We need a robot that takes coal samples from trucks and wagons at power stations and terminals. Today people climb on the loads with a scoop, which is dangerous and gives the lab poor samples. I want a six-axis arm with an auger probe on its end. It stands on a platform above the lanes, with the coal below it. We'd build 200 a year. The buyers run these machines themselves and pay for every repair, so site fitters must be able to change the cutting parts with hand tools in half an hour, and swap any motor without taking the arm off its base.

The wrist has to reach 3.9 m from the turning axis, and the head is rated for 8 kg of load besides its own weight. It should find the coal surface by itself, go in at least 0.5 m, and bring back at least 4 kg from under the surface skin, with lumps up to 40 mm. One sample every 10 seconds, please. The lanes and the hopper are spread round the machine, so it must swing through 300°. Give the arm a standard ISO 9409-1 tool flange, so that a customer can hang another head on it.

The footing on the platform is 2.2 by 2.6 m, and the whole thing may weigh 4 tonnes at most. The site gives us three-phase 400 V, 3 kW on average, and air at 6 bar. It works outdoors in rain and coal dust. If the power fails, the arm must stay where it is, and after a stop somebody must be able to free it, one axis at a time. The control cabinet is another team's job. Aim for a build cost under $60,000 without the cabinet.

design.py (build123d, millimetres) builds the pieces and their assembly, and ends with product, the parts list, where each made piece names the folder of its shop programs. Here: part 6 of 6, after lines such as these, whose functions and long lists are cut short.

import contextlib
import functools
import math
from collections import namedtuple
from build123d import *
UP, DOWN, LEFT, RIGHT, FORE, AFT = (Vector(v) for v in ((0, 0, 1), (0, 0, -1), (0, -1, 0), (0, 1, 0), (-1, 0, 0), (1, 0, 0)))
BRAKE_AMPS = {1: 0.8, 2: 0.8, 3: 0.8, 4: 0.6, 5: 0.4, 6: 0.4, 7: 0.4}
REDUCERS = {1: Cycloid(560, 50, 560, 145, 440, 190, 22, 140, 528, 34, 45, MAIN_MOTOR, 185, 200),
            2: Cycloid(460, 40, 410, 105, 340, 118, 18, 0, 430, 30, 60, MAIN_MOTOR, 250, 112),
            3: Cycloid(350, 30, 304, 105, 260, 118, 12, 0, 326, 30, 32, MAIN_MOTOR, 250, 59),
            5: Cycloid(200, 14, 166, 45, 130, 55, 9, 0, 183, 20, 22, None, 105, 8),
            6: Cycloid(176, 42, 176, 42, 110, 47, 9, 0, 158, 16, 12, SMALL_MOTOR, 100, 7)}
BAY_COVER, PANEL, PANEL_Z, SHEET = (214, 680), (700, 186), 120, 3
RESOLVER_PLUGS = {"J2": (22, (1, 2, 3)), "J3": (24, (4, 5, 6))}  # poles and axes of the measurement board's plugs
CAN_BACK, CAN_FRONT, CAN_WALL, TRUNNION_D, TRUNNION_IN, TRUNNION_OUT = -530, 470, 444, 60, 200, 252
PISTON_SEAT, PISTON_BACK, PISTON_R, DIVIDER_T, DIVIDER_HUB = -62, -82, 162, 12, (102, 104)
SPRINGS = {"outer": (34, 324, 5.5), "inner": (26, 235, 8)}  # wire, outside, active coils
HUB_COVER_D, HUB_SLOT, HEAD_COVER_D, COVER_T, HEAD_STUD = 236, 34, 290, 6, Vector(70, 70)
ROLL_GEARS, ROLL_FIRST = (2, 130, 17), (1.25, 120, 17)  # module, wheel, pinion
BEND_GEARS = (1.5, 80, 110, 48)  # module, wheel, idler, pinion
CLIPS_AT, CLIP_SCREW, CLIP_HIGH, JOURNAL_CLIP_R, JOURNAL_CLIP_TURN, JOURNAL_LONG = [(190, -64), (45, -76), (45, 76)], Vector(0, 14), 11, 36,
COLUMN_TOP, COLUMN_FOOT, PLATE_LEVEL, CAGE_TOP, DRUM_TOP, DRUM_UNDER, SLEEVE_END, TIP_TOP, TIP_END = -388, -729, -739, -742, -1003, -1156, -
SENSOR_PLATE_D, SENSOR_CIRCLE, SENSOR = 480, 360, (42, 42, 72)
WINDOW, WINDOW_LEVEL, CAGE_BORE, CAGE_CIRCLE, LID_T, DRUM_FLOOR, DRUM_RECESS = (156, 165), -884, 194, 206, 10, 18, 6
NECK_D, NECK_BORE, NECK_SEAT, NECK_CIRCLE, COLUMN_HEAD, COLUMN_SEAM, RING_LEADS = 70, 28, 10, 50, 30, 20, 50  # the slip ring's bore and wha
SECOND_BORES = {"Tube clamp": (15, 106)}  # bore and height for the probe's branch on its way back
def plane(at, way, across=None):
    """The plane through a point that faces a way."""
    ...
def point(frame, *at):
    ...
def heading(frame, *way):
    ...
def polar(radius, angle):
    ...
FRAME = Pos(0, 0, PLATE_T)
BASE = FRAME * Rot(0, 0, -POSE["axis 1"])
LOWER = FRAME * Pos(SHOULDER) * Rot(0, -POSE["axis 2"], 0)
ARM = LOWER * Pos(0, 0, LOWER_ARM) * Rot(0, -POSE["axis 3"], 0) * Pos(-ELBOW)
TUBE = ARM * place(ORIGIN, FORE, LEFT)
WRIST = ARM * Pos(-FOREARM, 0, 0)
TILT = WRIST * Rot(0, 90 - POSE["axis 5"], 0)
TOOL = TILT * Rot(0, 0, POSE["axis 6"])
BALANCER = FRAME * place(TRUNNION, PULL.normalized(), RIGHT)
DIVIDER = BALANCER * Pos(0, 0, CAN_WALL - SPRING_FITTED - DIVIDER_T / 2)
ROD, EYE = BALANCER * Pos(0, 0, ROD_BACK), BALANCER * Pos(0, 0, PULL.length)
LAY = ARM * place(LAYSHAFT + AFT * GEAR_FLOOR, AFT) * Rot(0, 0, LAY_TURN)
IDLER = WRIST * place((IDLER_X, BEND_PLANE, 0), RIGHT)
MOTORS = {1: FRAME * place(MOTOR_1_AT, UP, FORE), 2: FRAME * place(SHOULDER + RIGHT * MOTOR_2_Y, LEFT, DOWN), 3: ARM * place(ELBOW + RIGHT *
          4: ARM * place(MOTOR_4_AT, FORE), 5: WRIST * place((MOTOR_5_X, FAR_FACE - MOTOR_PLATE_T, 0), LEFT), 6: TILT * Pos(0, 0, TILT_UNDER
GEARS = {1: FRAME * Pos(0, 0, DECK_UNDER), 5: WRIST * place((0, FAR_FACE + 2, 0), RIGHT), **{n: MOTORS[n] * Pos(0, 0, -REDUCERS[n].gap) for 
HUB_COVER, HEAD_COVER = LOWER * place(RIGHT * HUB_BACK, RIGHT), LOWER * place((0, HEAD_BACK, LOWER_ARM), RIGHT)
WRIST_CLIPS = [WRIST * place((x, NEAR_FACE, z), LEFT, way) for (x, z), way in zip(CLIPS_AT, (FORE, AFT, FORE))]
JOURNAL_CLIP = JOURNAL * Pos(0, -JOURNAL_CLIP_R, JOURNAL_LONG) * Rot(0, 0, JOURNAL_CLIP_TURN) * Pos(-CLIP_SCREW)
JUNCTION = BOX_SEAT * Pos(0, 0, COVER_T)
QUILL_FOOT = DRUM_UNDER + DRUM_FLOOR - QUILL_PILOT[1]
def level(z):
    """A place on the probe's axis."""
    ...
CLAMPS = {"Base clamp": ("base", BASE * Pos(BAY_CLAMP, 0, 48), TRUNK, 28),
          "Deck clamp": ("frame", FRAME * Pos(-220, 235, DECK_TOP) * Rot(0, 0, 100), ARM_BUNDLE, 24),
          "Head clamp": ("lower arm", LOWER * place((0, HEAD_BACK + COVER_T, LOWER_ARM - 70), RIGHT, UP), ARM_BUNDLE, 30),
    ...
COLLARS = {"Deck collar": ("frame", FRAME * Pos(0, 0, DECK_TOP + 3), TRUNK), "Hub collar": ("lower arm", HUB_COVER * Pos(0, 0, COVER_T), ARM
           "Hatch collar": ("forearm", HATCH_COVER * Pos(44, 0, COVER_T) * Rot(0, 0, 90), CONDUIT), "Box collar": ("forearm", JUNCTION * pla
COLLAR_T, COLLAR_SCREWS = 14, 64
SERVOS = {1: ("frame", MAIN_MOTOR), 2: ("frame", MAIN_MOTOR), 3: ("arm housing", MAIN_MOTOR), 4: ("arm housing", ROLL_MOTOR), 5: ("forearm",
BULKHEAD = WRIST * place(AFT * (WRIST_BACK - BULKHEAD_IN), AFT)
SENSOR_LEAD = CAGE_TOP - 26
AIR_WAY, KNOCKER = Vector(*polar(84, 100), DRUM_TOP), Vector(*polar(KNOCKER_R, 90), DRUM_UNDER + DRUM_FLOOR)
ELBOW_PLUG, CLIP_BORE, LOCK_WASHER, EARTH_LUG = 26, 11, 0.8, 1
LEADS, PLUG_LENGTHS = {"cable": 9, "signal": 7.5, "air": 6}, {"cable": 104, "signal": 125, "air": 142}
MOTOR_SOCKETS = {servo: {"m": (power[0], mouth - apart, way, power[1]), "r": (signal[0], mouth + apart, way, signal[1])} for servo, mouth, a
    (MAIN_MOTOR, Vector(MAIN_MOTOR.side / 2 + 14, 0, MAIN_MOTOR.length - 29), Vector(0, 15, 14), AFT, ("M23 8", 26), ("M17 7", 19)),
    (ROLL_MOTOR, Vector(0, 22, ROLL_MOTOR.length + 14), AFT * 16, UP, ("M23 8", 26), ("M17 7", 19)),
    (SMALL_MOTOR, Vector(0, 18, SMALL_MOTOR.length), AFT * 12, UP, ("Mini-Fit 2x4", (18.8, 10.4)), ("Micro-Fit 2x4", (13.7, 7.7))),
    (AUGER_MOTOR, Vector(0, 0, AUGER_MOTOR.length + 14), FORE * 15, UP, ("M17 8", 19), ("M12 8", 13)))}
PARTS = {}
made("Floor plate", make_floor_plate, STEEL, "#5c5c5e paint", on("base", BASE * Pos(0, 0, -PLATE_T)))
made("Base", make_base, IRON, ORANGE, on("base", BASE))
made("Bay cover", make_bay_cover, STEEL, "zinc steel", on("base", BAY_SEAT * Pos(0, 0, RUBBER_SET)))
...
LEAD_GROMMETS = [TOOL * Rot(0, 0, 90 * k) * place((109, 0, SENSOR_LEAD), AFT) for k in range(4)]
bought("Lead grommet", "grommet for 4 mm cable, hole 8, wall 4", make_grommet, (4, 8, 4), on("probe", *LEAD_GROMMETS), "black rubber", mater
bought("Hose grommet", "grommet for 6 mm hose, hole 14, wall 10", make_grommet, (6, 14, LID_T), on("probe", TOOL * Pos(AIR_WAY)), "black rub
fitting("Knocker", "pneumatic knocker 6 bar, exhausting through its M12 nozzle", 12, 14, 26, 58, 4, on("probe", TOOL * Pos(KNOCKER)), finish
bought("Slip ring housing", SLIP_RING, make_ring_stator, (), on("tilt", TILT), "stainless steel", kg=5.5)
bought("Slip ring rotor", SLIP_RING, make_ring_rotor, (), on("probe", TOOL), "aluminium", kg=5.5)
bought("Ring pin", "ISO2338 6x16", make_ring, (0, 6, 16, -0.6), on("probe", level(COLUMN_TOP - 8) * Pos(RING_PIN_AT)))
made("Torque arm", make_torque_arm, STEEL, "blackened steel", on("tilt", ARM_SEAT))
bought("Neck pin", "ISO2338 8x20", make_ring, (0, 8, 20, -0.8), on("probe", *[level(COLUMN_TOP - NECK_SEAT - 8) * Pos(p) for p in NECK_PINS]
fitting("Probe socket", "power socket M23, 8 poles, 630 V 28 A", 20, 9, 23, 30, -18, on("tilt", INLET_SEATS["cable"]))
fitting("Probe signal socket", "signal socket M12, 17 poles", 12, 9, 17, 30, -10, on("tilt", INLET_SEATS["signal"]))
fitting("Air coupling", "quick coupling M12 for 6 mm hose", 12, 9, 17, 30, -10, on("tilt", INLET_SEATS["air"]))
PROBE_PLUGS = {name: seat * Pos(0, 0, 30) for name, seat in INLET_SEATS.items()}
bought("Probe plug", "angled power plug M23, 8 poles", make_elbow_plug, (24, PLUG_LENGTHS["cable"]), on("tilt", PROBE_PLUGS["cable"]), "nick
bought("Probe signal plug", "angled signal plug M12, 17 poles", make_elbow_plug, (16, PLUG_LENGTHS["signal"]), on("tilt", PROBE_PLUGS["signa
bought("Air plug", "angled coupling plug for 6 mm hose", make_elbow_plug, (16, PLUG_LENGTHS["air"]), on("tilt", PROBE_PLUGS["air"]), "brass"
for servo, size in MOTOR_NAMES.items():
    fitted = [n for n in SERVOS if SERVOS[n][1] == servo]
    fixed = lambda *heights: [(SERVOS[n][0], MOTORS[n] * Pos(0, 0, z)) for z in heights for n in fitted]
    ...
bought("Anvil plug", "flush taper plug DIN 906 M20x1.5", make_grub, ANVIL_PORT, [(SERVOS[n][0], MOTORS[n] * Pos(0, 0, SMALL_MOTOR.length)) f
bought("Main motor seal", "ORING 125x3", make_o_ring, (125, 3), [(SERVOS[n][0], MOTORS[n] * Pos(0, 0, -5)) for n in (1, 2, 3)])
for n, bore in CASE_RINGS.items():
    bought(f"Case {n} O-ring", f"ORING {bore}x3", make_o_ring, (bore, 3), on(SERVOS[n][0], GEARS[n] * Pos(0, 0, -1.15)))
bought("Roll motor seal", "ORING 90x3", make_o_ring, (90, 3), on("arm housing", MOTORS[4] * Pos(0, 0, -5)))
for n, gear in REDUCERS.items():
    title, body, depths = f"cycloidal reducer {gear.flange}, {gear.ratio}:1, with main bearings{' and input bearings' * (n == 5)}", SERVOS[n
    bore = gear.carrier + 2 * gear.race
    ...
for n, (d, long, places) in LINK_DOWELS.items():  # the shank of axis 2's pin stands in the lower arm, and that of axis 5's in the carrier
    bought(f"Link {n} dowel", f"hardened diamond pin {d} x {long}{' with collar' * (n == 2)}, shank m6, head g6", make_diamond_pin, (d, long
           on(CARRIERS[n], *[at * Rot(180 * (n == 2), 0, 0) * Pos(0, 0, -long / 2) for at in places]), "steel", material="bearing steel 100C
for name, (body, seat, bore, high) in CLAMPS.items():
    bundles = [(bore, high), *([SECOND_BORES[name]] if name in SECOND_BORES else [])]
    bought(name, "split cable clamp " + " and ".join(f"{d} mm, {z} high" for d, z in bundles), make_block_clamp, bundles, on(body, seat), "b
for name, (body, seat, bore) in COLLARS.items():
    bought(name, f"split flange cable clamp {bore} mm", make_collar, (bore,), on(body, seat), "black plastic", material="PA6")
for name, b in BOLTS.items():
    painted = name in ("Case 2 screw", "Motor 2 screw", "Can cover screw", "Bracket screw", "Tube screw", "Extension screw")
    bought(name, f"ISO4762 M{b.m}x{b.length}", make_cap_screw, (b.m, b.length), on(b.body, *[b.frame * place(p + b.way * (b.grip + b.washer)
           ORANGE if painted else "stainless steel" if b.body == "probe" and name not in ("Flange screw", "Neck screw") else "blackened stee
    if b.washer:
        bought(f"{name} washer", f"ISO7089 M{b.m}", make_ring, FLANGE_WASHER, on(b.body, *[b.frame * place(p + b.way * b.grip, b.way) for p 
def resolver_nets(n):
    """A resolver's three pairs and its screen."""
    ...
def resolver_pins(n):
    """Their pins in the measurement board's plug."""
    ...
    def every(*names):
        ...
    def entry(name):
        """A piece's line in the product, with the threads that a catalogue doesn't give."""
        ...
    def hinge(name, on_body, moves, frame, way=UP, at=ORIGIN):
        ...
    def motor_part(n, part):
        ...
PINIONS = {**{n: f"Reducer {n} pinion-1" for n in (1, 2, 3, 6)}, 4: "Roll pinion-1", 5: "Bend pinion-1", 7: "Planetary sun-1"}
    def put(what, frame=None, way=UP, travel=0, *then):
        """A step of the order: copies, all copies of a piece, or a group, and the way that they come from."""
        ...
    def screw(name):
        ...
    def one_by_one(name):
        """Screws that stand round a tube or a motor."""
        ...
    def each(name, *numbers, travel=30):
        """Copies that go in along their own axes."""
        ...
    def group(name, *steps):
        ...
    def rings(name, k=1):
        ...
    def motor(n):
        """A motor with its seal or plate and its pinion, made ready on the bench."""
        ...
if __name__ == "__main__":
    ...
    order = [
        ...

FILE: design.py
        group("probe", put("Drum"), put("Spindle seal", TOOL, DOWN, 30),
              group("quill", put("Quill"), put(rings("Spindle bearing"), TOOL, DOWN, 30), put("Spindle", TOOL, DOWN, 200), put("Spindle spacer", TOOL, UP, 180), put(rings("Spindle bearing", 2), TOOL, UP, 100),
                    put("Spindle nut", TOOL, UP, 90), put("Spindle key", TOOL, AFT, 30)),
              put("@quill", TOOL, UP, 230), screw("Quill screw"), put("Knocker", TOOL, UP, 20, RIGHT * 8, UP * 160), put("Drum lid", TOOL, UP, 70), put("Hose grommet", TOOL, UP, 30),
              put(["Planetary case", "Planetary carrier"], TOOL, UP, 70), screw("Gearbox screw"), motor(7), put("@motor 7", TOOL, UP, 140), *one_by_one("Motor 7 screw"),
              put("Window housing", TOOL, UP, 440), screw("Drum screw"), *[put(copy, seat, UP, 30) for copy, seat in zip(every("Lead grommet"), LEAD_GROMMETS)],
              group("sensors", put("Sensor plate"), put("Distance sensor", TOOL, DOWN, 30), screw("Sensor screw")), put("@sensors", TOOL, UP, 260),
              group("column", put("Probe column"), put("Column head", TOOL, UP, 30), put("Ring pin", TOOL, UP, 30), put(["Slip ring housing", "Slip ring rotor"], TOOL, UP, 30),
                    group("adapter", put("Probe adapter"), put("Neck pin", TOOL, DOWN, 30)), put("@adapter", TOOL, UP, 260), screw("Neck screw"), put("Column flange", TOOL, DOWN, 30), screw("Column screw")),
              # The column is held 260 up while the motor, the sensors and the hose are connected under its mouth, and turned once as it is lowered, which coils their leads
              put("@column", TOOL, UP, 260), screw("Cage screw"),
              group("auger", put("Auger shaft"), put("Auger shield", TOOL, DOWN, 520), put("Auger flight", TOOL, DOWN, 520), put("Auger bit", TOOL, DOWN, 40), *each("Auger pin", 2, travel=70)),
              put("@auger", TOOL, DOWN, 70), *each("Auger pin", 1, travel=70),
              put("Tube sleeve", TOOL, DOWN, 600), screw("Sleeve screw"),
              group("tube", put("Sampling tube"), put("Cutting tip", TOOL, DOWN, 40), *each("Tip lock screw")), put("@tube", TOOL, DOWN, 600), *each("Tube lock screw")),
        put("@probe", TOOL, DOWN, 60), *one_by_one("Tool screw"),
        put("Torque arm", TILT, AFT, 60), screw("Arm top screw"), screw("Arm foot screw"),
        *[step for name in ("Probe socket", "Probe signal socket", "Air coupling", "Probe plug", "Probe signal plug", "Air plug") for step in each(name)],
        put("Box gasket", JUNCTION, UP, 40), put("Box lid", JUNCTION, UP, 40), screw("Box lid screw"),
        put("Bay gasket", BASE, UP, 30, AFT * 300), put("Bay cover", BASE, UP, 30, AFT * 300), screw("Bay cover screw"),
    ]

    # The motor's maker presses each pinion into the bare rotor, whose tail stands on the anvil, and then builds the motor round it: the pinion is thinner than the shaft
    # Only the bend pinion, which passes neither bearing nor plate, is pressed into its finished motor, against an anvil that reaches the tail through the end cover's port
    pressed = [("Stop sleeve-1", "Stop pin-1"), ("Stop pin-1", "Base-1"), ("Cable liner-1", "Reducer 1 carrier-1"), ("Eye bearing outer-1", "Rod eye-1"), ("Eye bearing inner-1", "Pivot shaft-1"),
               ("Front bearing outer-1", "Arm housing-1"), ("Rear bearing outer-1", "Arm housing-1"), ("Front bearing inner-1", "Tube shaft-1"), ("Rear bearing inner-1", "Tube shaft-1"),
               ("Nose seal-1", "Arm housing-1"), ("Tail seal-1", "Gear cover-1"),
               *zip(every("Lay bearing outer"), every("Eccentric bush", "Setting bush")), ("Setting bar-1", "Eccentric bush-1"), ("Lay key-1", "Layshaft-1"),
               ("Liner seal-1", "Frame-1"), ("Rod wiper-1", "Rod guide-1"), *zip(every("Elbow buffer"), every("Elbow stop pin")), *zip(every("Flange dowel"), every("Tube shaft", "Extension")),
               ("Cable sleeve-1", "Tube shaft-1"), ("Lay wheel-1", "Layshaft-1"), ("Idler pin-1", "Wrist housing-1"), ("Idler bearing inner-1", "Idler pin-1"), ("Idler bearing outer-1", "Bend idler-1"),
               ("Bend wheel-1", "Reducer 5 pinion-1"), ("Support bearing outer-1", "Wrist housing-1"), ("Support bearing inner-1", "Wrist journal-1"), ("Tool dowel-1", "Tool flange-1"), ("Spindle seal-1", "Drum-1"),
               ("Auger pin-1", "Auger shaft-1"), ("Auger pin-1", "Spindle-1"), ("Auger pin-2", "Auger shaft-1"), ("Auger pin-2", "Auger bit-1"), ("Ring pin-1", "Column head-1"),
               *zip(every("Rod bush"), every("Rod guide", "Rod guide", "Spring divider", "Spring divider")),
               *zip(every("Trunnion bush"), every("Trunnion bracket")), *[(PINIONS[n], motor_part(n, "rotor")[0]) for n in SERVOS],
               *[(copy, host) for name, host in (("Guide pin", "Floor plate-1"), ("Standoff", "Connector panel-1"), ("Cover dowel", "Arm housing-1"), ("Lay bearing inner", "Layshaft-1"),
                                                 ("Spindle bearing outer", "Quill-1"), ("Stop dowel", "Frame-1"), ("Elbow stop pin", "Lower arm-1"),
                                                 ("Link 2 dowel", "Lower arm-1"), ("Link 5 dowel", "Reducer 5 carrier-1"), ("Carrier dowel", "Tool flange-1"), ("Neck pin", "Probe adapter-1")) for copy in every(name)]]

    # Rated torque at each joint: the motor's standing 30, 20 or 7 N m, times its gearing, less the losses; on axis 3 the reducer's rating is the lower
    # Top speeds are for seconds and within the motors' limits: 3080, 3750, 3750, 1530, 3500, 3170 and 3000 rpm
    # Stretched right out, axis 3 carries 5600 N m; axis 2 carries 14300, of which the balancer takes 8400; it leaves 5990 at most, and 6540 with the forearm laid over backward
    DRIVES = {1: (4400, 9800, 100), 2: (6000, 14000, 90), 3: (5800, 12500, 90), 4: (1040, 2000, 170), 5: (1040, 2600, 120), 6: (525, 1200, 190), 7: (60, 120, 1800)}

    # ------------------------------------------------------------ Wiring
    # The controller stands in its own cabinet; the two contactors of its stop circuit, in series, cut the drives and RELEASE, the brakes' supply.
    #   400 V, 3 phases, one inverter an axis:  power socket -> motors 1-3 (14 A holding the stretched arm, 19 lifting it, 44 peak), 4 (5.3 A, 10 peak), 5 and 6 (4.2 A, 11 peak)
    #                                           tool socket -> junction box -> probe lead -> slip ring -> auger motor (4.2 A, 9 peak)
    #   24 V 4 A for the brakes, fused 6.3 A:   power socket -> brake board (a relay and a 1.25 A fuse each) -> brakes 1-6; HAND only with the cabinet's service key
    #   24 V 0.1 A and RS-485 at 10 Mbit/s:     signal socket -> measurement board (fuse 0.5 A) -> screened pairs -> resolvers 1-6, each with a plug of its own
    #   24 V 0.6 A for the probe:               tool socket -> auger brake and four distance sensors (4-20 mA), beside the auger's resolver
    #   Winding temperature, a few mA:          power socket -> thermistors 1-6 in series -> power socket; the auger's through the slip ring; either loop trips the stop circuit
    #   Air, 6 bar, valved in the cabinet:      air inlet -> junction box -> slip ring -> knocker; the bores of hoses and couplings are not drawn
    def end(copy, by, frame, at, out, row=None, leave=None, **more):
        return {"on": copy, "by": by, "at": point(frame, at), "out": heading(frame, out), "row": heading(frame, row or plane(at, out).x_dir), **({"exit": heading(frame, leave)} if leave else {}), **more}

    def behind(copy, by, frame, deep, **more):
        """The contacts at the back of a socket that is drawn."""
        return end(copy, by, frame, DOWN * deep, DOWN, drawn=copy, **more)

    def motor_ends(n, leave=None, **more):
        """A motor's two plugs: m for power and brake, r for the resolver."""
        return {f"{name}{n}": end(motor_part(n, "housing")[0], plug, MOTORS[n], mouth, out, out.cross(leave or LEFT), leave, keyed="coded insert", **more)
                for name, (plug, mouth, out, size) in MOTOR_SOCKETS[SERVOS[n][1]].items()}

    def probe_end(name, socket, plug, by):
        return end(socket, by, PROBE_PLUGS[name], (ELBOW_PLUG, 0, PLUG_LENGTHS[name]), AFT, UP, drawn=plug)

    def held(*names):
        return {name: {"by": f"{name}-1", "at": point(CLAMPS[name][1], UP * CLAMPS[name][3]), "along": heading(CLAMPS[name][1], AFT), "after": f"{name}-1"} if name in CLAMPS else
                {"by": f"{name}-1", "at": point(COLLARS[name][1], UP * (COLLAR_T / 2)), "along": heading(COLLARS[name][1], UP), "after": f"{name}-1"} for name in names}

    def fork(frame, at, along, **more):
        return {"at": point(frame, at), "along": heading(frame, along), **more}

    def via(frame, *points):
        return [point(frame, p) for p in points]

    def service_loop(start, turn, low):
        """A lead of the slip ring lies in a coil over the auger motor, so that it reaches out of the lifted column."""
        return via(TOOL, *[(*polar(RING_LEADS, start + turn * k / 8), -432 + (low + 432) * k / 8) for k in range(9)])

    def covered(cover, *way):
        return {"via": list(way), "cover": cover}

    PHASES = {"U": "brown", "V": "black", "W": "grey", "PE": "green-yellow"}
    PAIRS = ("red", "black", "yellow", "blue", "white", "green", "grey")  # the last is the screen's drain wire
    SCREENED, HOSE = {"kind": "3x2x0.14 screened robot cable, twisted pairs", "d": 4.8}, {"kind": "black PU hose 6x4", "d": LEADS["air"]}
    FEEDS = {n: ("4 mm2", 14) if n < 4 else ("AWG16", 5.3) if n == 4 else ("AWG18", 4.2) for n in SERVOS}
    PTC_WIRE, TERMINAL_PITCH = ("AWG24 flex white", 0.005), 4.2

    def motor_lines(n):
        """The eight contacts of a motor's power plug, as net, wire and amps: phases, earth, brake, thermistor."""
        size, amps = FEEDS[n]
        return [*[(name if name == "PE" else f"{name}{n}", f"{size} flex 600 V {colour}", amps * (name != "PE")) for name, colour in PHASES.items()],
                (f"BRAKE{n}", "AWG20 flex orange", BRAKE_AMPS[n]), ("0VB" if n < 7 else "BRAKE7-", "AWG20 flex violet", BRAKE_AMPS[n]),
                *[(net, *PTC_WIRE) for net in ((f"PTC{n - 1}", f"PTC{n}") if n < 7 else ("PTC7+", "PTC7-"))]]

    def thermistors(first, *pins):
        """Links of the thermistors' loop, each from a pin to the next; the first leaves the motor of that number."""
        return [[f"PTC{n}", start, stop, *PTC_WIRE] for n, (start, stop) in enumerate(zip(pins[::2], pins[1::2]), first)]

    def singles(lines, start, first, stop, last):
        return [[net, f"{start}.{first + k}", f"{stop}.{last + k}", wire, amps] for k, (net, wire, amps) in enumerate(lines)]

    def screened(nets, start, pins, stop, last):
        return {**SCREENED, "from": start, "to": stop, "cores": [[net, str(pin), str(last + k), f"{colour} 0.14 mm2", 0.1] for k, (net, pin, colour) in enumerate(zip(nets, pins, PAIRS))]}

    def sensor_cores(k):
        return (1, "+24VS", "brown"), (2, "0VS", "blue"), (3, f"RANGE{k}", "black")

    SENSOR_NETS = ["+24VS", "0VS", *[f"RANGE{k}" for k in range(1, 5)]]
    RING_WAYS = {net: k for k, net in enumerate(resolver_nets(7) + SENSOR_NETS, 1)}  # the slip ring's signal ways, alike on both its sides
    FED = {n: (f"m{n}", 1) if n < 5 else ("wrist", 13 * (n - 5) + 1) for n in range(1, 7)}  # plug and first pin
    SUPPLIED = {n: ("power", 4 * n - 3) if n < 4 else ("small poles", 4 * n - 15) for n in FED}  # the power socket's two groups of poles
    READ = {n: (f"r{n}", 1) if n < 5 else ("wrist", FED[n][1] + 6) for n in FED}
    SIDES = [TOOL * Rot(0, 0, 90 * k) for k in range(4)]

    harnesses = [
        {"name": "Signal link", "after": "Board screw-1",
         "ends": {"signal": behind("Signal socket-1", "M23 12", OUTLETS["signal"], 16), "board": {"board": "Measurement board-1", "ref": "J1"}},
         "runs": [covered("twisted", "signal", 240, *via(BASE, (474, 130, 150), (470, 250, 118)), "board")],
         "wires": singles([(net, f"AWG22 flex {colour}", 0.1) for net, colour in zip(("+24V", "GND", "A", "B"), PAIRS)], "signal", 1, "board", 1)},

        # The trunk lies in a loose half turn in the base, which winds and unwinds with axis 1; the wrist's lead lies coiled, so that it is plugged with the wrist 100 mm off
        # Axis 4 twists the bundle, in its loose sleeve, over the 1.7 m that lie on the axis behind the tube clamp: 180 degrees a metre at the ends of the range
        {"name": "Arm", "after": "Panel screw-1",
         "ends": {"power": behind("Power socket-1", "heavy-duty 14", OUTLETS["power"] * Pos(0, -7, 0), 20, amps=35, mm2=4),
                  "small poles": behind("Power socket-1", "heavy-duty 18", OUTLETS["power"] * Pos(0, 14, 0), 20, amps=16, mm2=1.5), "tool": behind("Tool socket-1", "M40 28", OUTLETS["tool"], 20, amps=16, mm2=1.5),
                  "air": end("Air inlet-1", "fitting", OUTLETS["air"], DOWN * 18, DOWN), "earth": end("Earth stud-1", "ring M8", OUTLETS["earth"], DOWN * (SHEET + LOCK_WASHER + 5), RIGHT, DOWN),
                  "J2": {"board": "Measurement board-1", "ref": "J2"}, "J3": {"board": "Measurement board-1", "ref": "J3"},
                  "release": {"board": "Brake board-1", "ref": "J1"}, "brakes": {"board": "Brake board-1", "ref": "J2"},
                  **motor_ends(1, DOWN), **motor_ends(2), **motor_ends(3, LEFT), **motor_ends(4),
                  "arm earth": end("Arm earth stud-1", "ring M8", HEAD_COVER, HEAD_STUD + UP * (COVER_T + LOCK_WASHER + 5), RIGHT, UP),
                  "wrist": end("Tool socket-2", "M40 28", BULKHEAD, UP * (SHEET + 24), UP, amps=16, mm2=1.5, fitted_in_place=True),
                  "box": end("Terminal strip-1", "ferrule", JUNCTION, (20, 0, 58), AFT, RIGHT, pitch=TERMINAL_PITCH), "box air": end("Terminal strip-1", "fitting", JUNCTION, (20, 0, 30), AFT)},
         "holds": {**held(*CLAMPS, *COLLARS), "bay": fork(BASE, (365, 0, 76), AFT), "right": fork(BASE, (415, 130, 150), RIGHT), "left": fork(BASE, (430, -120, 150), LEFT),
                   "deck": fork(FRAME, (0, 0, 432), UP), "head": fork(LOWER, (0, 368, 1120), UP), "upper": fork(ARM, (-165, -150, 85), (-0.3, -0.6, -0.75)),
                   "motor 1": fork(FRAME, (-42, -120, 515), (-0.3, -0.9, 0.2)), "motor 2": fork(FRAME, (-520, -348, 385), (-1, -0.1, 0.1)),
                   "motor 3": fork(ARM, (-160, -164, -70), (0.25, 0, -1)), "motor 4": fork(ARM, (-182, -186, 20), (0, -0.2, -1)),
                   "fore": fork(TUBE, (12, 0, 1320), UP), "way back": fork(CLAMPS["Tube clamp"][1], UP * SECOND_BORES["Tube clamp"][1], AFT, by="Tube clamp-1", after="Tube clamp-1"),
                   "inlet": fork(JUNCTION, (130, 0, 56), AFT)},
         "runs": [["power", 152, "bay"], ["small poles", 158, "bay"], ["tool", 172, "bay"], ["air", 177, "bay"], ["earth", 197, *via(BASE, (490, 70, 105)), "bay"],
                  ["bay", 185, *via(BASE, (425, 55, 115)), "right"], ["right", 187, "J2"], ["right", 127, "J3"],
                  ["bay", 170, *via(BASE, (420, -55, 130)), "left"], ["left", 107, "release"], ["left", 182, "brakes"],
                  covered("braid", "bay", 45, "Base clamp", 1075, *via(BASE, (190, 30, 58), (90, 130, 40), (-50, 135, 36), (-130, 20, 42), (-75, -60, 80), (-10, -28, 170), (0, 0, 300)), "Deck collar", 26, "deck"),
                  covered("sleeve", "deck", 175, *via(FRAME, (-20, -45, 495)), "motor 1"),
                  covered("sleeve", "deck", 720, *via(FRAME, (-50, -45, 505), (-150, -170, 480), (-380, -310, 420)), "motor 2"),
                  covered("sleeve", "deck", 425, *via(FRAME, (-45, 40, 510), (-140, 85, 480), (-200, 150, 428)), "Deck clamp",
                          780, *via(FRAME, (-255, 420, 430), (-340, 570, 490), (-480, 610, 570), (-585, 510, 625)), "Hub collar",
                          1264, *via(LOWER, (-4, 300, 12), (-10, 272, 80), (-10, 272, 220), (-20, 250, 500), (-10, 255, 800), (0, 318, 930), (0, 362, 1060)), "head", 91, "Head clamp",
                          610, *via(LOWER, (10, 400, 1320), (-40, 470, 1410), (-150, 400, 1450)), *via(ARM, (-252, 240, -85)), "Elbow clamp",
                          345, *via(ARM, (-230, 135, 70), (-135, 85, 140)), "Nose clamp", 195, *via(ARM, (-120, -85, 142)), "upper"),
                  ["head", 115, "arm earth"], covered("sleeve", "upper", 170, "motor 3"), covered("sleeve", "upper", 80, "motor 4"),
                  *[run for n, (power, signal) in {1: (125, 170), 2: (145, 125), 3: (110, 145), 4: (125, 120)}.items() for run in (covered("sleeve", f"motor {n}", power, f"m{n}"), [f"motor {n}", signal, f"r{n}"])],
                  covered("sleeve", "upper", 740, *via(ARM, (-185, -222, -60), (-140, -232, -150), (-50, -228, -205), (60, -216, -212), (180, -188, -192)), "Tail clamp",
                          2295, *via(ARM, (400, -150, -205), (500, -90, -215), (560, -30, -130), (520, 0, -20), (400, 0, 0), (50, 0, 0), (-700, -6, 0)), "Tube clamp", 30, "fore"),
                  covered("braid", "fore", 250, *via(TUBE, (22, 26, 1356), (-4, 50, 1378), (-40, 24, 1386), (-28, -12, 1394)), "wrist"),
                  covered("braid", "fore", 165, *via(TUBE, (-20, -20, 1366)), "way back", 950, *via(TUBE, (-58, 0, 900), (-50, 0, 480), (-62, 0, 412)), "Hatch collar"),
                  covered("conduit 26", "Hatch collar", 540, *via(ARM, (-380, 200, 30), (-335, 195, 120), (-310, 110, 170), (-340, 25, 172)), "Loop clamp", 323, "Conduit clamp", 380, "Box collar"),
                  ["Box collar", 55, "inlet"], ["inlet", 110, "box"], ["inlet", 120, "box air"]],
         "wires": [*[wire for n in FED for wire in singles(motor_lines(n)[:4], *SUPPLIED[n], *FED[n])],
                   *[[net, f"brakes.{pin}", f"{FED[n][0]}.{FED[n][1] + k}", wire, amps] for n in FED for k, pin in ((4, n), (5, n + 6)) for net, wire, amps in [motor_lines(n)[k]]],
                   ["RELEASE", "small poles.13", "release.1", "AWG18 flex red", 4], ["0VB", "small poles.14", "release.4", "AWG18 flex blue", 4], ["HAND", "small poles.15", "release.3", "AWG18 flex white", 1],
                   ["PE", "power.13", "earth.1", "4 mm2 flex 600 V green-yellow"], ["PE", "power.14", "arm earth.1", "4 mm2 flex 600 V green-yellow"], *singles(motor_lines(7), "tool", 1, "box", 1),
                   *thermistors(0, "small poles.16", *[f"m{n}.{pin}" for n in range(1, 5) for pin in (7, 8)], "wrist.27"), *thermistors(6, "wrist.28", "small poles.17")],
         "cables": [*[screened(resolver_nets(n), plug, resolver_pins(n), *READ[n]) for plug, (poles, axes) in RESOLVER_PLUGS.items() for n in axes],
                    screened(resolver_nets(7), "tool", range(9, 16), "box", 9), screened([*SENSOR_NETS, "SCREEN"], "tool", range(16, 23), "box", 16), {**HOSE, "from": "air", "to": "box air"}]},

        # Motor 6's leads go round axis 5, and reach a clip on the journal in a loop that rolls under the cable cover: they bend to a radius of 36 at least, and are not twisted
        {"name": "Wrist", "after": "Bulkhead screw-1",
         "ends": {"socket": behind("Tool socket-2", "M40 28", BULKHEAD, 20 - SHEET, amps=16, mm2=1.5), **motor_ends(5), **motor_ends(6, fitted_in_place=True)},
         "holds": {"split": fork(WRIST, (410, -50, 0), (-1, -0.8, 0)), "motor 6": fork(TILT, (0, -53, 66), (0, 0.1, 1)),
                   **{f"clip {k}": fork(seat, UP * CLIP_HIGH, AFT, by=f"Wrist clip-{k}", after=f"Wrist clip-{k}") for k, seat in enumerate([*WRIST_CLIPS, JOURNAL_CLIP], 1)}},
         "runs": [covered("braid", "socket", 95, "split"), covered("twisted", "split", 210, *via(WRIST, (330, -102, 20), (268, -104, 16)), "m5"), ["split", 188, *via(WRIST, (335, -102, 6), (290, -104, 10)), "r5"],
                  covered("braid", "split", 260, *via(WRIST, (330, -105, -30), (250, -122, -58)), "clip 1", 147, *via(WRIST, (140, -123, -64)), "clip 2",
                          345, *via(WRIST, *[(x, -123, z) for x, z in (polar(80, angle) for angle in (270, 225, 180, 135, 90))]), "clip 3",
                          510, *via(WRIST, (150, -124, 66), (220, -126, 44), (240, -128, 0), (200, -132, -48), (100, -135, -58), (20, -135, -60)), "clip 4",
                          178, *via(TILT, (-25, -133, -26), (-15, -114, -4), (-3, -84, 4), (0, -58, 22)), "motor 6"),
                  covered("twisted", "motor 6", 110, *via(TILT, (-7, -20, 110)), "m6"), ["motor 6", 115, *via(TILT, (7, -20, 112)), "r6"]],
         "wires": [*[wire for n in (5, 6) for wire in singles(motor_lines(n)[:6], "socket", FED[n][1], f"m{n}", 1)], *thermistors(4, "socket.27", "m5.7", "m5.8", "m6.7", "m6.8", "socket.28")],
         "cables": [screened(resolver_nets(n), "socket", range(READ[n][1], READ[n][1] + 7), f"r{n}", 1) for n in (5, 6)]},

        {"name": "Probe lead", "after": "Air plug-1",
         "ends": {"box": end("Terminal strip-1", "ferrule", JUNCTION, (-20, -7 * TERMINAL_PITCH, 58), FORE, RIGHT, pitch=TERMINAL_PITCH), "plug": probe_end("cable", "Probe socket-1", "Probe plug-1", "M23 8")},
         "holds": {"gland": fork(GLANDS[0], UP * 22, UP, by="Lead gland-1")},
         "runs": [["box", 185, "gland", 850, *via(WRIST, (400, -55, 155), (230, -125, 138), (110, -172, 100), (72, -180, 0), (100, -172, -100)), "plug"]],
         "cables": [{"kind": "4x0.75 screened robot cable 600 V, with two pairs of 0.25", "d": LEADS["cable"], "from": "box", "to": "plug",
                     "cores": [[net, str(k), str(k), f"{wire.split()[-1]} {0.75 if k < 5 else 0.25} mm2", amps] for k, (net, wire, amps) in enumerate(motor_lines(7), 1)]}]},

        {"name": "Probe signals", "after": "Air plug-1",
         "ends": {"box": end("Terminal strip-1", "ferrule", JUNCTION, (-20, 3.5 * TERMINAL_PITCH, 58), FORE, RIGHT, pitch=TERMINAL_PITCH), "plug": probe_end("signal", "Probe signal socket-1", "Probe signal plug-1", "M12 17")},
         "holds": {"gland": fork(GLANDS[2], UP * 22, UP, by="Signal gland-1")},
         "runs": [["box", 185, "gland", 890, *via(WRIST, (400, -30, 158), (230, -118, 150), (105, -180, 110), (68, -192, 0), (104, -186, -105)), "plug"]],
         "cables": [{"kind": "6x2x0.14 screened robot cable, twisted pairs", "d": LEADS["signal"], "from": "box", "to": "plug",
                     "cores": [[net, str(k), str(k), f"{colour} 0.14 mm2", 0.2] for (net, k), colour in zip(RING_WAYS.items(), 2 * PAIRS)]}]},

        {"name": "Probe hose", "after": "Air plug-1",
         "ends": {"box": end("Terminal strip-1", "fitting", JUNCTION, (-20, 36, 30), FORE), "plug": end("Air plug-1", "fitting", PROBE_PLUGS["air"], (ELBOW_PLUG, 0, PLUG_LENGTHS["air"]), AFT, UP)},
         "holds": {"gland": fork(GLANDS[1], UP * 22, UP, by="Hose gland-1")},
         "runs": [["box", 190, "gland", 950, *via(WRIST, (400, -14, 160), (230, -118, 164), (100, -194, 122), (62, -210, 0), (106, -204, -112)), "plug"]],
         "cables": [{**HOSE, "from": "box", "to": "plug"}]},

        # Two splices share the sensors' supply out from its two ways of the slip ring
        {"name": "Probe", "after": "@sensors",
         "ends": {"ring": end("Slip ring rotor-1", "lead", TOOL, (*polar(RING_LEADS, 240), COLUMN_TOP), DOWN, pitch=0.4), "r7": motor_ends(7, fitted_in_place=True)["r7"],
                  **{net: {"by": "splice", "body": "probe", **fork(TOOL, (x, -56, -600), UP)} for net, x in (("+24VS", -24), ("0VS", 24))},
                  "jackets": {"by": "strip", "body": "probe", **fork(TOOL, (0, -26, -550), UP)},
                  **{f"s{k}": end(f"Distance sensor-{k}", "screw", side, (SENSOR_CIRCLE / 2 - SENSOR[0] / 2 + 2, 0, SENSOR_LEAD), FORE, RIGHT, pitch=2.5) for k, side in enumerate(SIDES, 1)}},
         "holds": {"head": fork(TOOL, (*polar(RING_LEADS, 240), COLUMN_TOP - 40), UP), "split": fork(TOOL, (-12, -13, -503), UP),
                   **{f"wall {k}": fork(seat, DOWN * 2, UP, by=f"Lead grommet-{k}") for k, seat in enumerate(LEAD_GROMMETS, 1)}},
         "runs": [["ring", 40, "head"], covered("braid", "head", 368, *service_loop(240, 340, -468)[2:], "split"), ["split", 46, "r7"], ["split", 115, "+24VS"], ["split", 122, "0VS"], ["split", 54, "jackets"],
                  *[["jackets", length, *via(side, (52, 0, -605), (55, 0, -730), (85, 0, SENSOR_LEAD)), f"wall {k}", 56, f"s{k}"] for k, (side, length) in enumerate(zip(SIDES, (295, 310, 295, 270)), 1)]],
         "wires": [*[[net, f"ring.{RING_WAYS[net]}", f"{net}.1", f"AWG26 flex {colour}", 0.2] for net, colour in (("+24VS", "brown"), ("0VS", "blue"))],
                   *[[net, f"ring.{RING_WAYS[net]}" if pin == 3 else f"{net}.1", f"jackets.{3 * k - 3 + pin}", f"AWG26 flex {colour}", 0.05] for k in range(1, 5) for pin, net, colour in sensor_cores(k)]],
         "cables": [screened(resolver_nets(7), "ring", range(1, 8), "r7", 1),
                    *[{"kind": "3x0.25 sensor cable", "d": 4, "from": "jackets", "to": f"s{k}",
                       "cores": [[net, str(3 * k - 3 + pin), str(pin), colour, 0.05] for pin, net, colour in sensor_cores(k)]} for k in range(1, 5)]]},

        {"name": "Auger feed", "after": "@sensors",
         "ends": {"ring": end("Slip ring rotor-1", "lead", TOOL, (RING_LEADS, 0, COLUMN_TOP), DOWN, pitch=0.4), "m7": motor_ends(7, fitted_in_place=True)["m7"]},
         "runs": [covered("sleeve", "ring", 450, *service_loop(0, 360, -500), "m7")],
         "wires": singles(motor_lines(7), "ring", 1, "m7", 1)},

        {"name": "Knocker hose", "after": "Knocker-1",
         "ends": {"inlet": end("Slip ring rotor-1", "fitting", TOOL, (*polar(RING_LEADS, 120), COLUMN_TOP), DOWN), "knocker": end("Knocker-1", "fitting", TOOL, KNOCKER + UP * 58, UP)},
         "holds": {"lid": fork(TOOL, AIR_WAY + DOWN * (LID_T / 2), UP, by="Hose grommet-1")},
         "runs": [["inlet", 935, *service_loop(120, 340, -510), *via(TOOL, (-16, 53, -610), (-16, 54, -730), (AIR_WAY.X, AIR_WAY.Y, -810)), "lid", 85, "knocker"]],
         "cables": [{**HOSE, "from": "inlet", "to": "knocker"}]},
    ]

    product = {
        "name": "Six-axis coal-sampling robot with auger probe",
        "yearly": 200,

        "pieces": {name: entry(name) for name in PARTS},
        "bodies": {body: [f"{name}-{k}" for name, part in PARTS.items() for k, (carrier, at) in enumerate(part.places, 1) if carrier == body]
                   for body in dict.fromkeys(body for part in PARTS.values() for body, at in part.places)},
        "joins": [*[[a, b, "press"] for a, b in pressed],
                  ["Auger flight-1", "Auger shaft-1", "weld"], ["Auger shield-1", "Auger shaft-1", "weld"], ["Column head-1", "Probe column-1", "weld"],  # TIG
                  *[[copy, host, "snap"] for name, host in (("Button boot", "Connector panel-1"), ("Lead grommet", "Window housing-1"), ("Hose grommet", "Drum lid-1"), ("Eye circlip", "Rod eye-1"),
                                                            ("Idler circlip", "Bend idler-1"), ("Idler pin circlip", "Idler pin-1"), ("Bend wheel circlip", "Reducer 5 pinion-1")) for copy in every(name)]],
        # The ranges are the bare arm's; on its floor plate the controller ends axis 2 at 115 degrees, and keeps the probe off the floor
        "joints": [hinge("axis 1", "base", "frame", GEARS[1]), hinge("axis 2", "frame", "lower arm", LOWER, LEFT), hinge("axis 3", "lower arm", "arm housing", GEARS[3]),
                   hinge("axis 4", "arm housing", "forearm", TUBE), hinge("axis 5", "forearm", "tilt", WRIST, LEFT), hinge("axis 6", "tilt", "probe", GEARS[6]),
                   hinge("auger", "probe", "auger", level(QUILL_FOOT)),
                   *[hinge(f"rotor {n}", SERVOS[n][0], f"rotor {n}", MOTORS[n]) for n in SERVOS],
                   hinge("layshaft", "arm housing", "layshaft", LAY, DOWN), hinge("input 5", "forearm", "input 5", GEARS[5], DOWN), hinge("idler", "forearm", "idler", IDLER, DOWN),
                   hinge("balancer swing", "frame", "balancer", BALANCER, AFT),
                   {"name": "balancer stroke", "type": "slide", "on": "balancer", "moves": "balancer rod", "at": point(BALANCER, UP * CAN_FRONT), "axis": heading(BALANCER, UP), "range": [-12, 330]},
                   {"name": "divider stroke", "type": "slide", "on": "balancer rod", "moves": "spring divider", "at": DIVIDER.position, "axis": heading(BALANCER, DOWN), "range": [-6, 165]}],
        "loops": [{"between": ["balancer rod", "lower arm"], "at": EYE.position, "axis": RIGHT}],
        "couples": [*[{"follows": "input 5" if n == 5 else f"rotor {n}", "drive": f"axis {n}", "ratio": gear.ratio * (-1 if n == 3 else 1),
                       "between": [f"Reducer {n} pinion-1", f"Reducer {n} cranks-1"], "unit": True} for n, gear in REDUCERS.items()],
                    {"follows": "rotor 7", "drive": "auger", "ratio": 10, "between": ["Planetary sun-1", "Planetary carrier-1"], "unit": True},
                    {"follows": "layshaft", "drive": "axis 4", "ratio": -ROLL_GEARS[1] / ROLL_GEARS[2], "between": ["Layshaft-1", "Roll gear-1"]},
                    {"follows": "rotor 4", "drive": "layshaft", "ratio": -ROLL_FIRST[1] / ROLL_FIRST[2], "between": ["Roll pinion-1", "Lay wheel-1"]},
                    {"follows": "idler", "drive": "input 5", "ratio": -BEND_GEARS[1] / BEND_GEARS[2], "between": ["Bend idler-1", "Bend wheel-1"]},
                    {"follows": "rotor 5", "drive": "idler", "ratio": -BEND_GEARS[2] / BEND_GEARS[3], "between": ["Bend pinion-1", "Bend idler-1"]},
                    # Like springs before and behind it keep the divider at half the stroke
                    {"follows": "divider stroke", "drive": "balancer stroke", "ratio": 0.5, "between": ["Spring divider-1", "Balancer outer spring-1"]}],
        "springs": [{"copy": f"Balancer {name} spring-{k}", "from": front, "to": back} for name in SPRINGS for k, front, back in (
            (1, ["balancer", point(BALANCER, UP * CAN_WALL)], ["spring divider", point(DIVIDER, UP * (DIVIDER_T / 2))]),
            (2, ["spring divider", point(DIVIDER, DOWN * (DIVIDER_T / 2))], ["balancer rod", point(ROD, UP * PISTON_SEAT)]))],
        "drives": [{"joint": "auger" if n == 7 else f"axis {n}", "by": motor_part(n, "stator") + motor_part(n, "rotor"), "rated": rated, "peak": peak, "speed": speed, "brake": True}
                   for n, (rated, peak, speed) in DRIVES.items()],
        "tools": [{"on": "Cutting tip-1", "at": level(TIP_END).position, "payload_kg": 8}],
        "harnesses": harnesses,
        "order": order,
        "show": [{"move": {"axis 2": 5, "axis 3": 8.5, "axis 5": -13.5, "auger": 1080}, "seconds": 1.5},
                 {"move": {"axis 2": 0, "axis 3": -16, "axis 5": 16}, "seconds": 1},
                 {"move": {"axis 1": 100, "axis 2": -12, "axis 3": 6, "axis 4": 40, "axis 5": -25, "axis 6": 90}, "seconds": 2},
                 {"move": {"auger": -720}, "seconds": 1},
                 {"move": {f"axis {n}": 0 for n in range(1, 7)}, "seconds": 2}],
        "stands": False,
        "mounted": ["Floor plate-1"],
        "spec": {"grams": 1000 * (2275 + 80 + 1045), "volts": 400, "watts": 3000},
    }
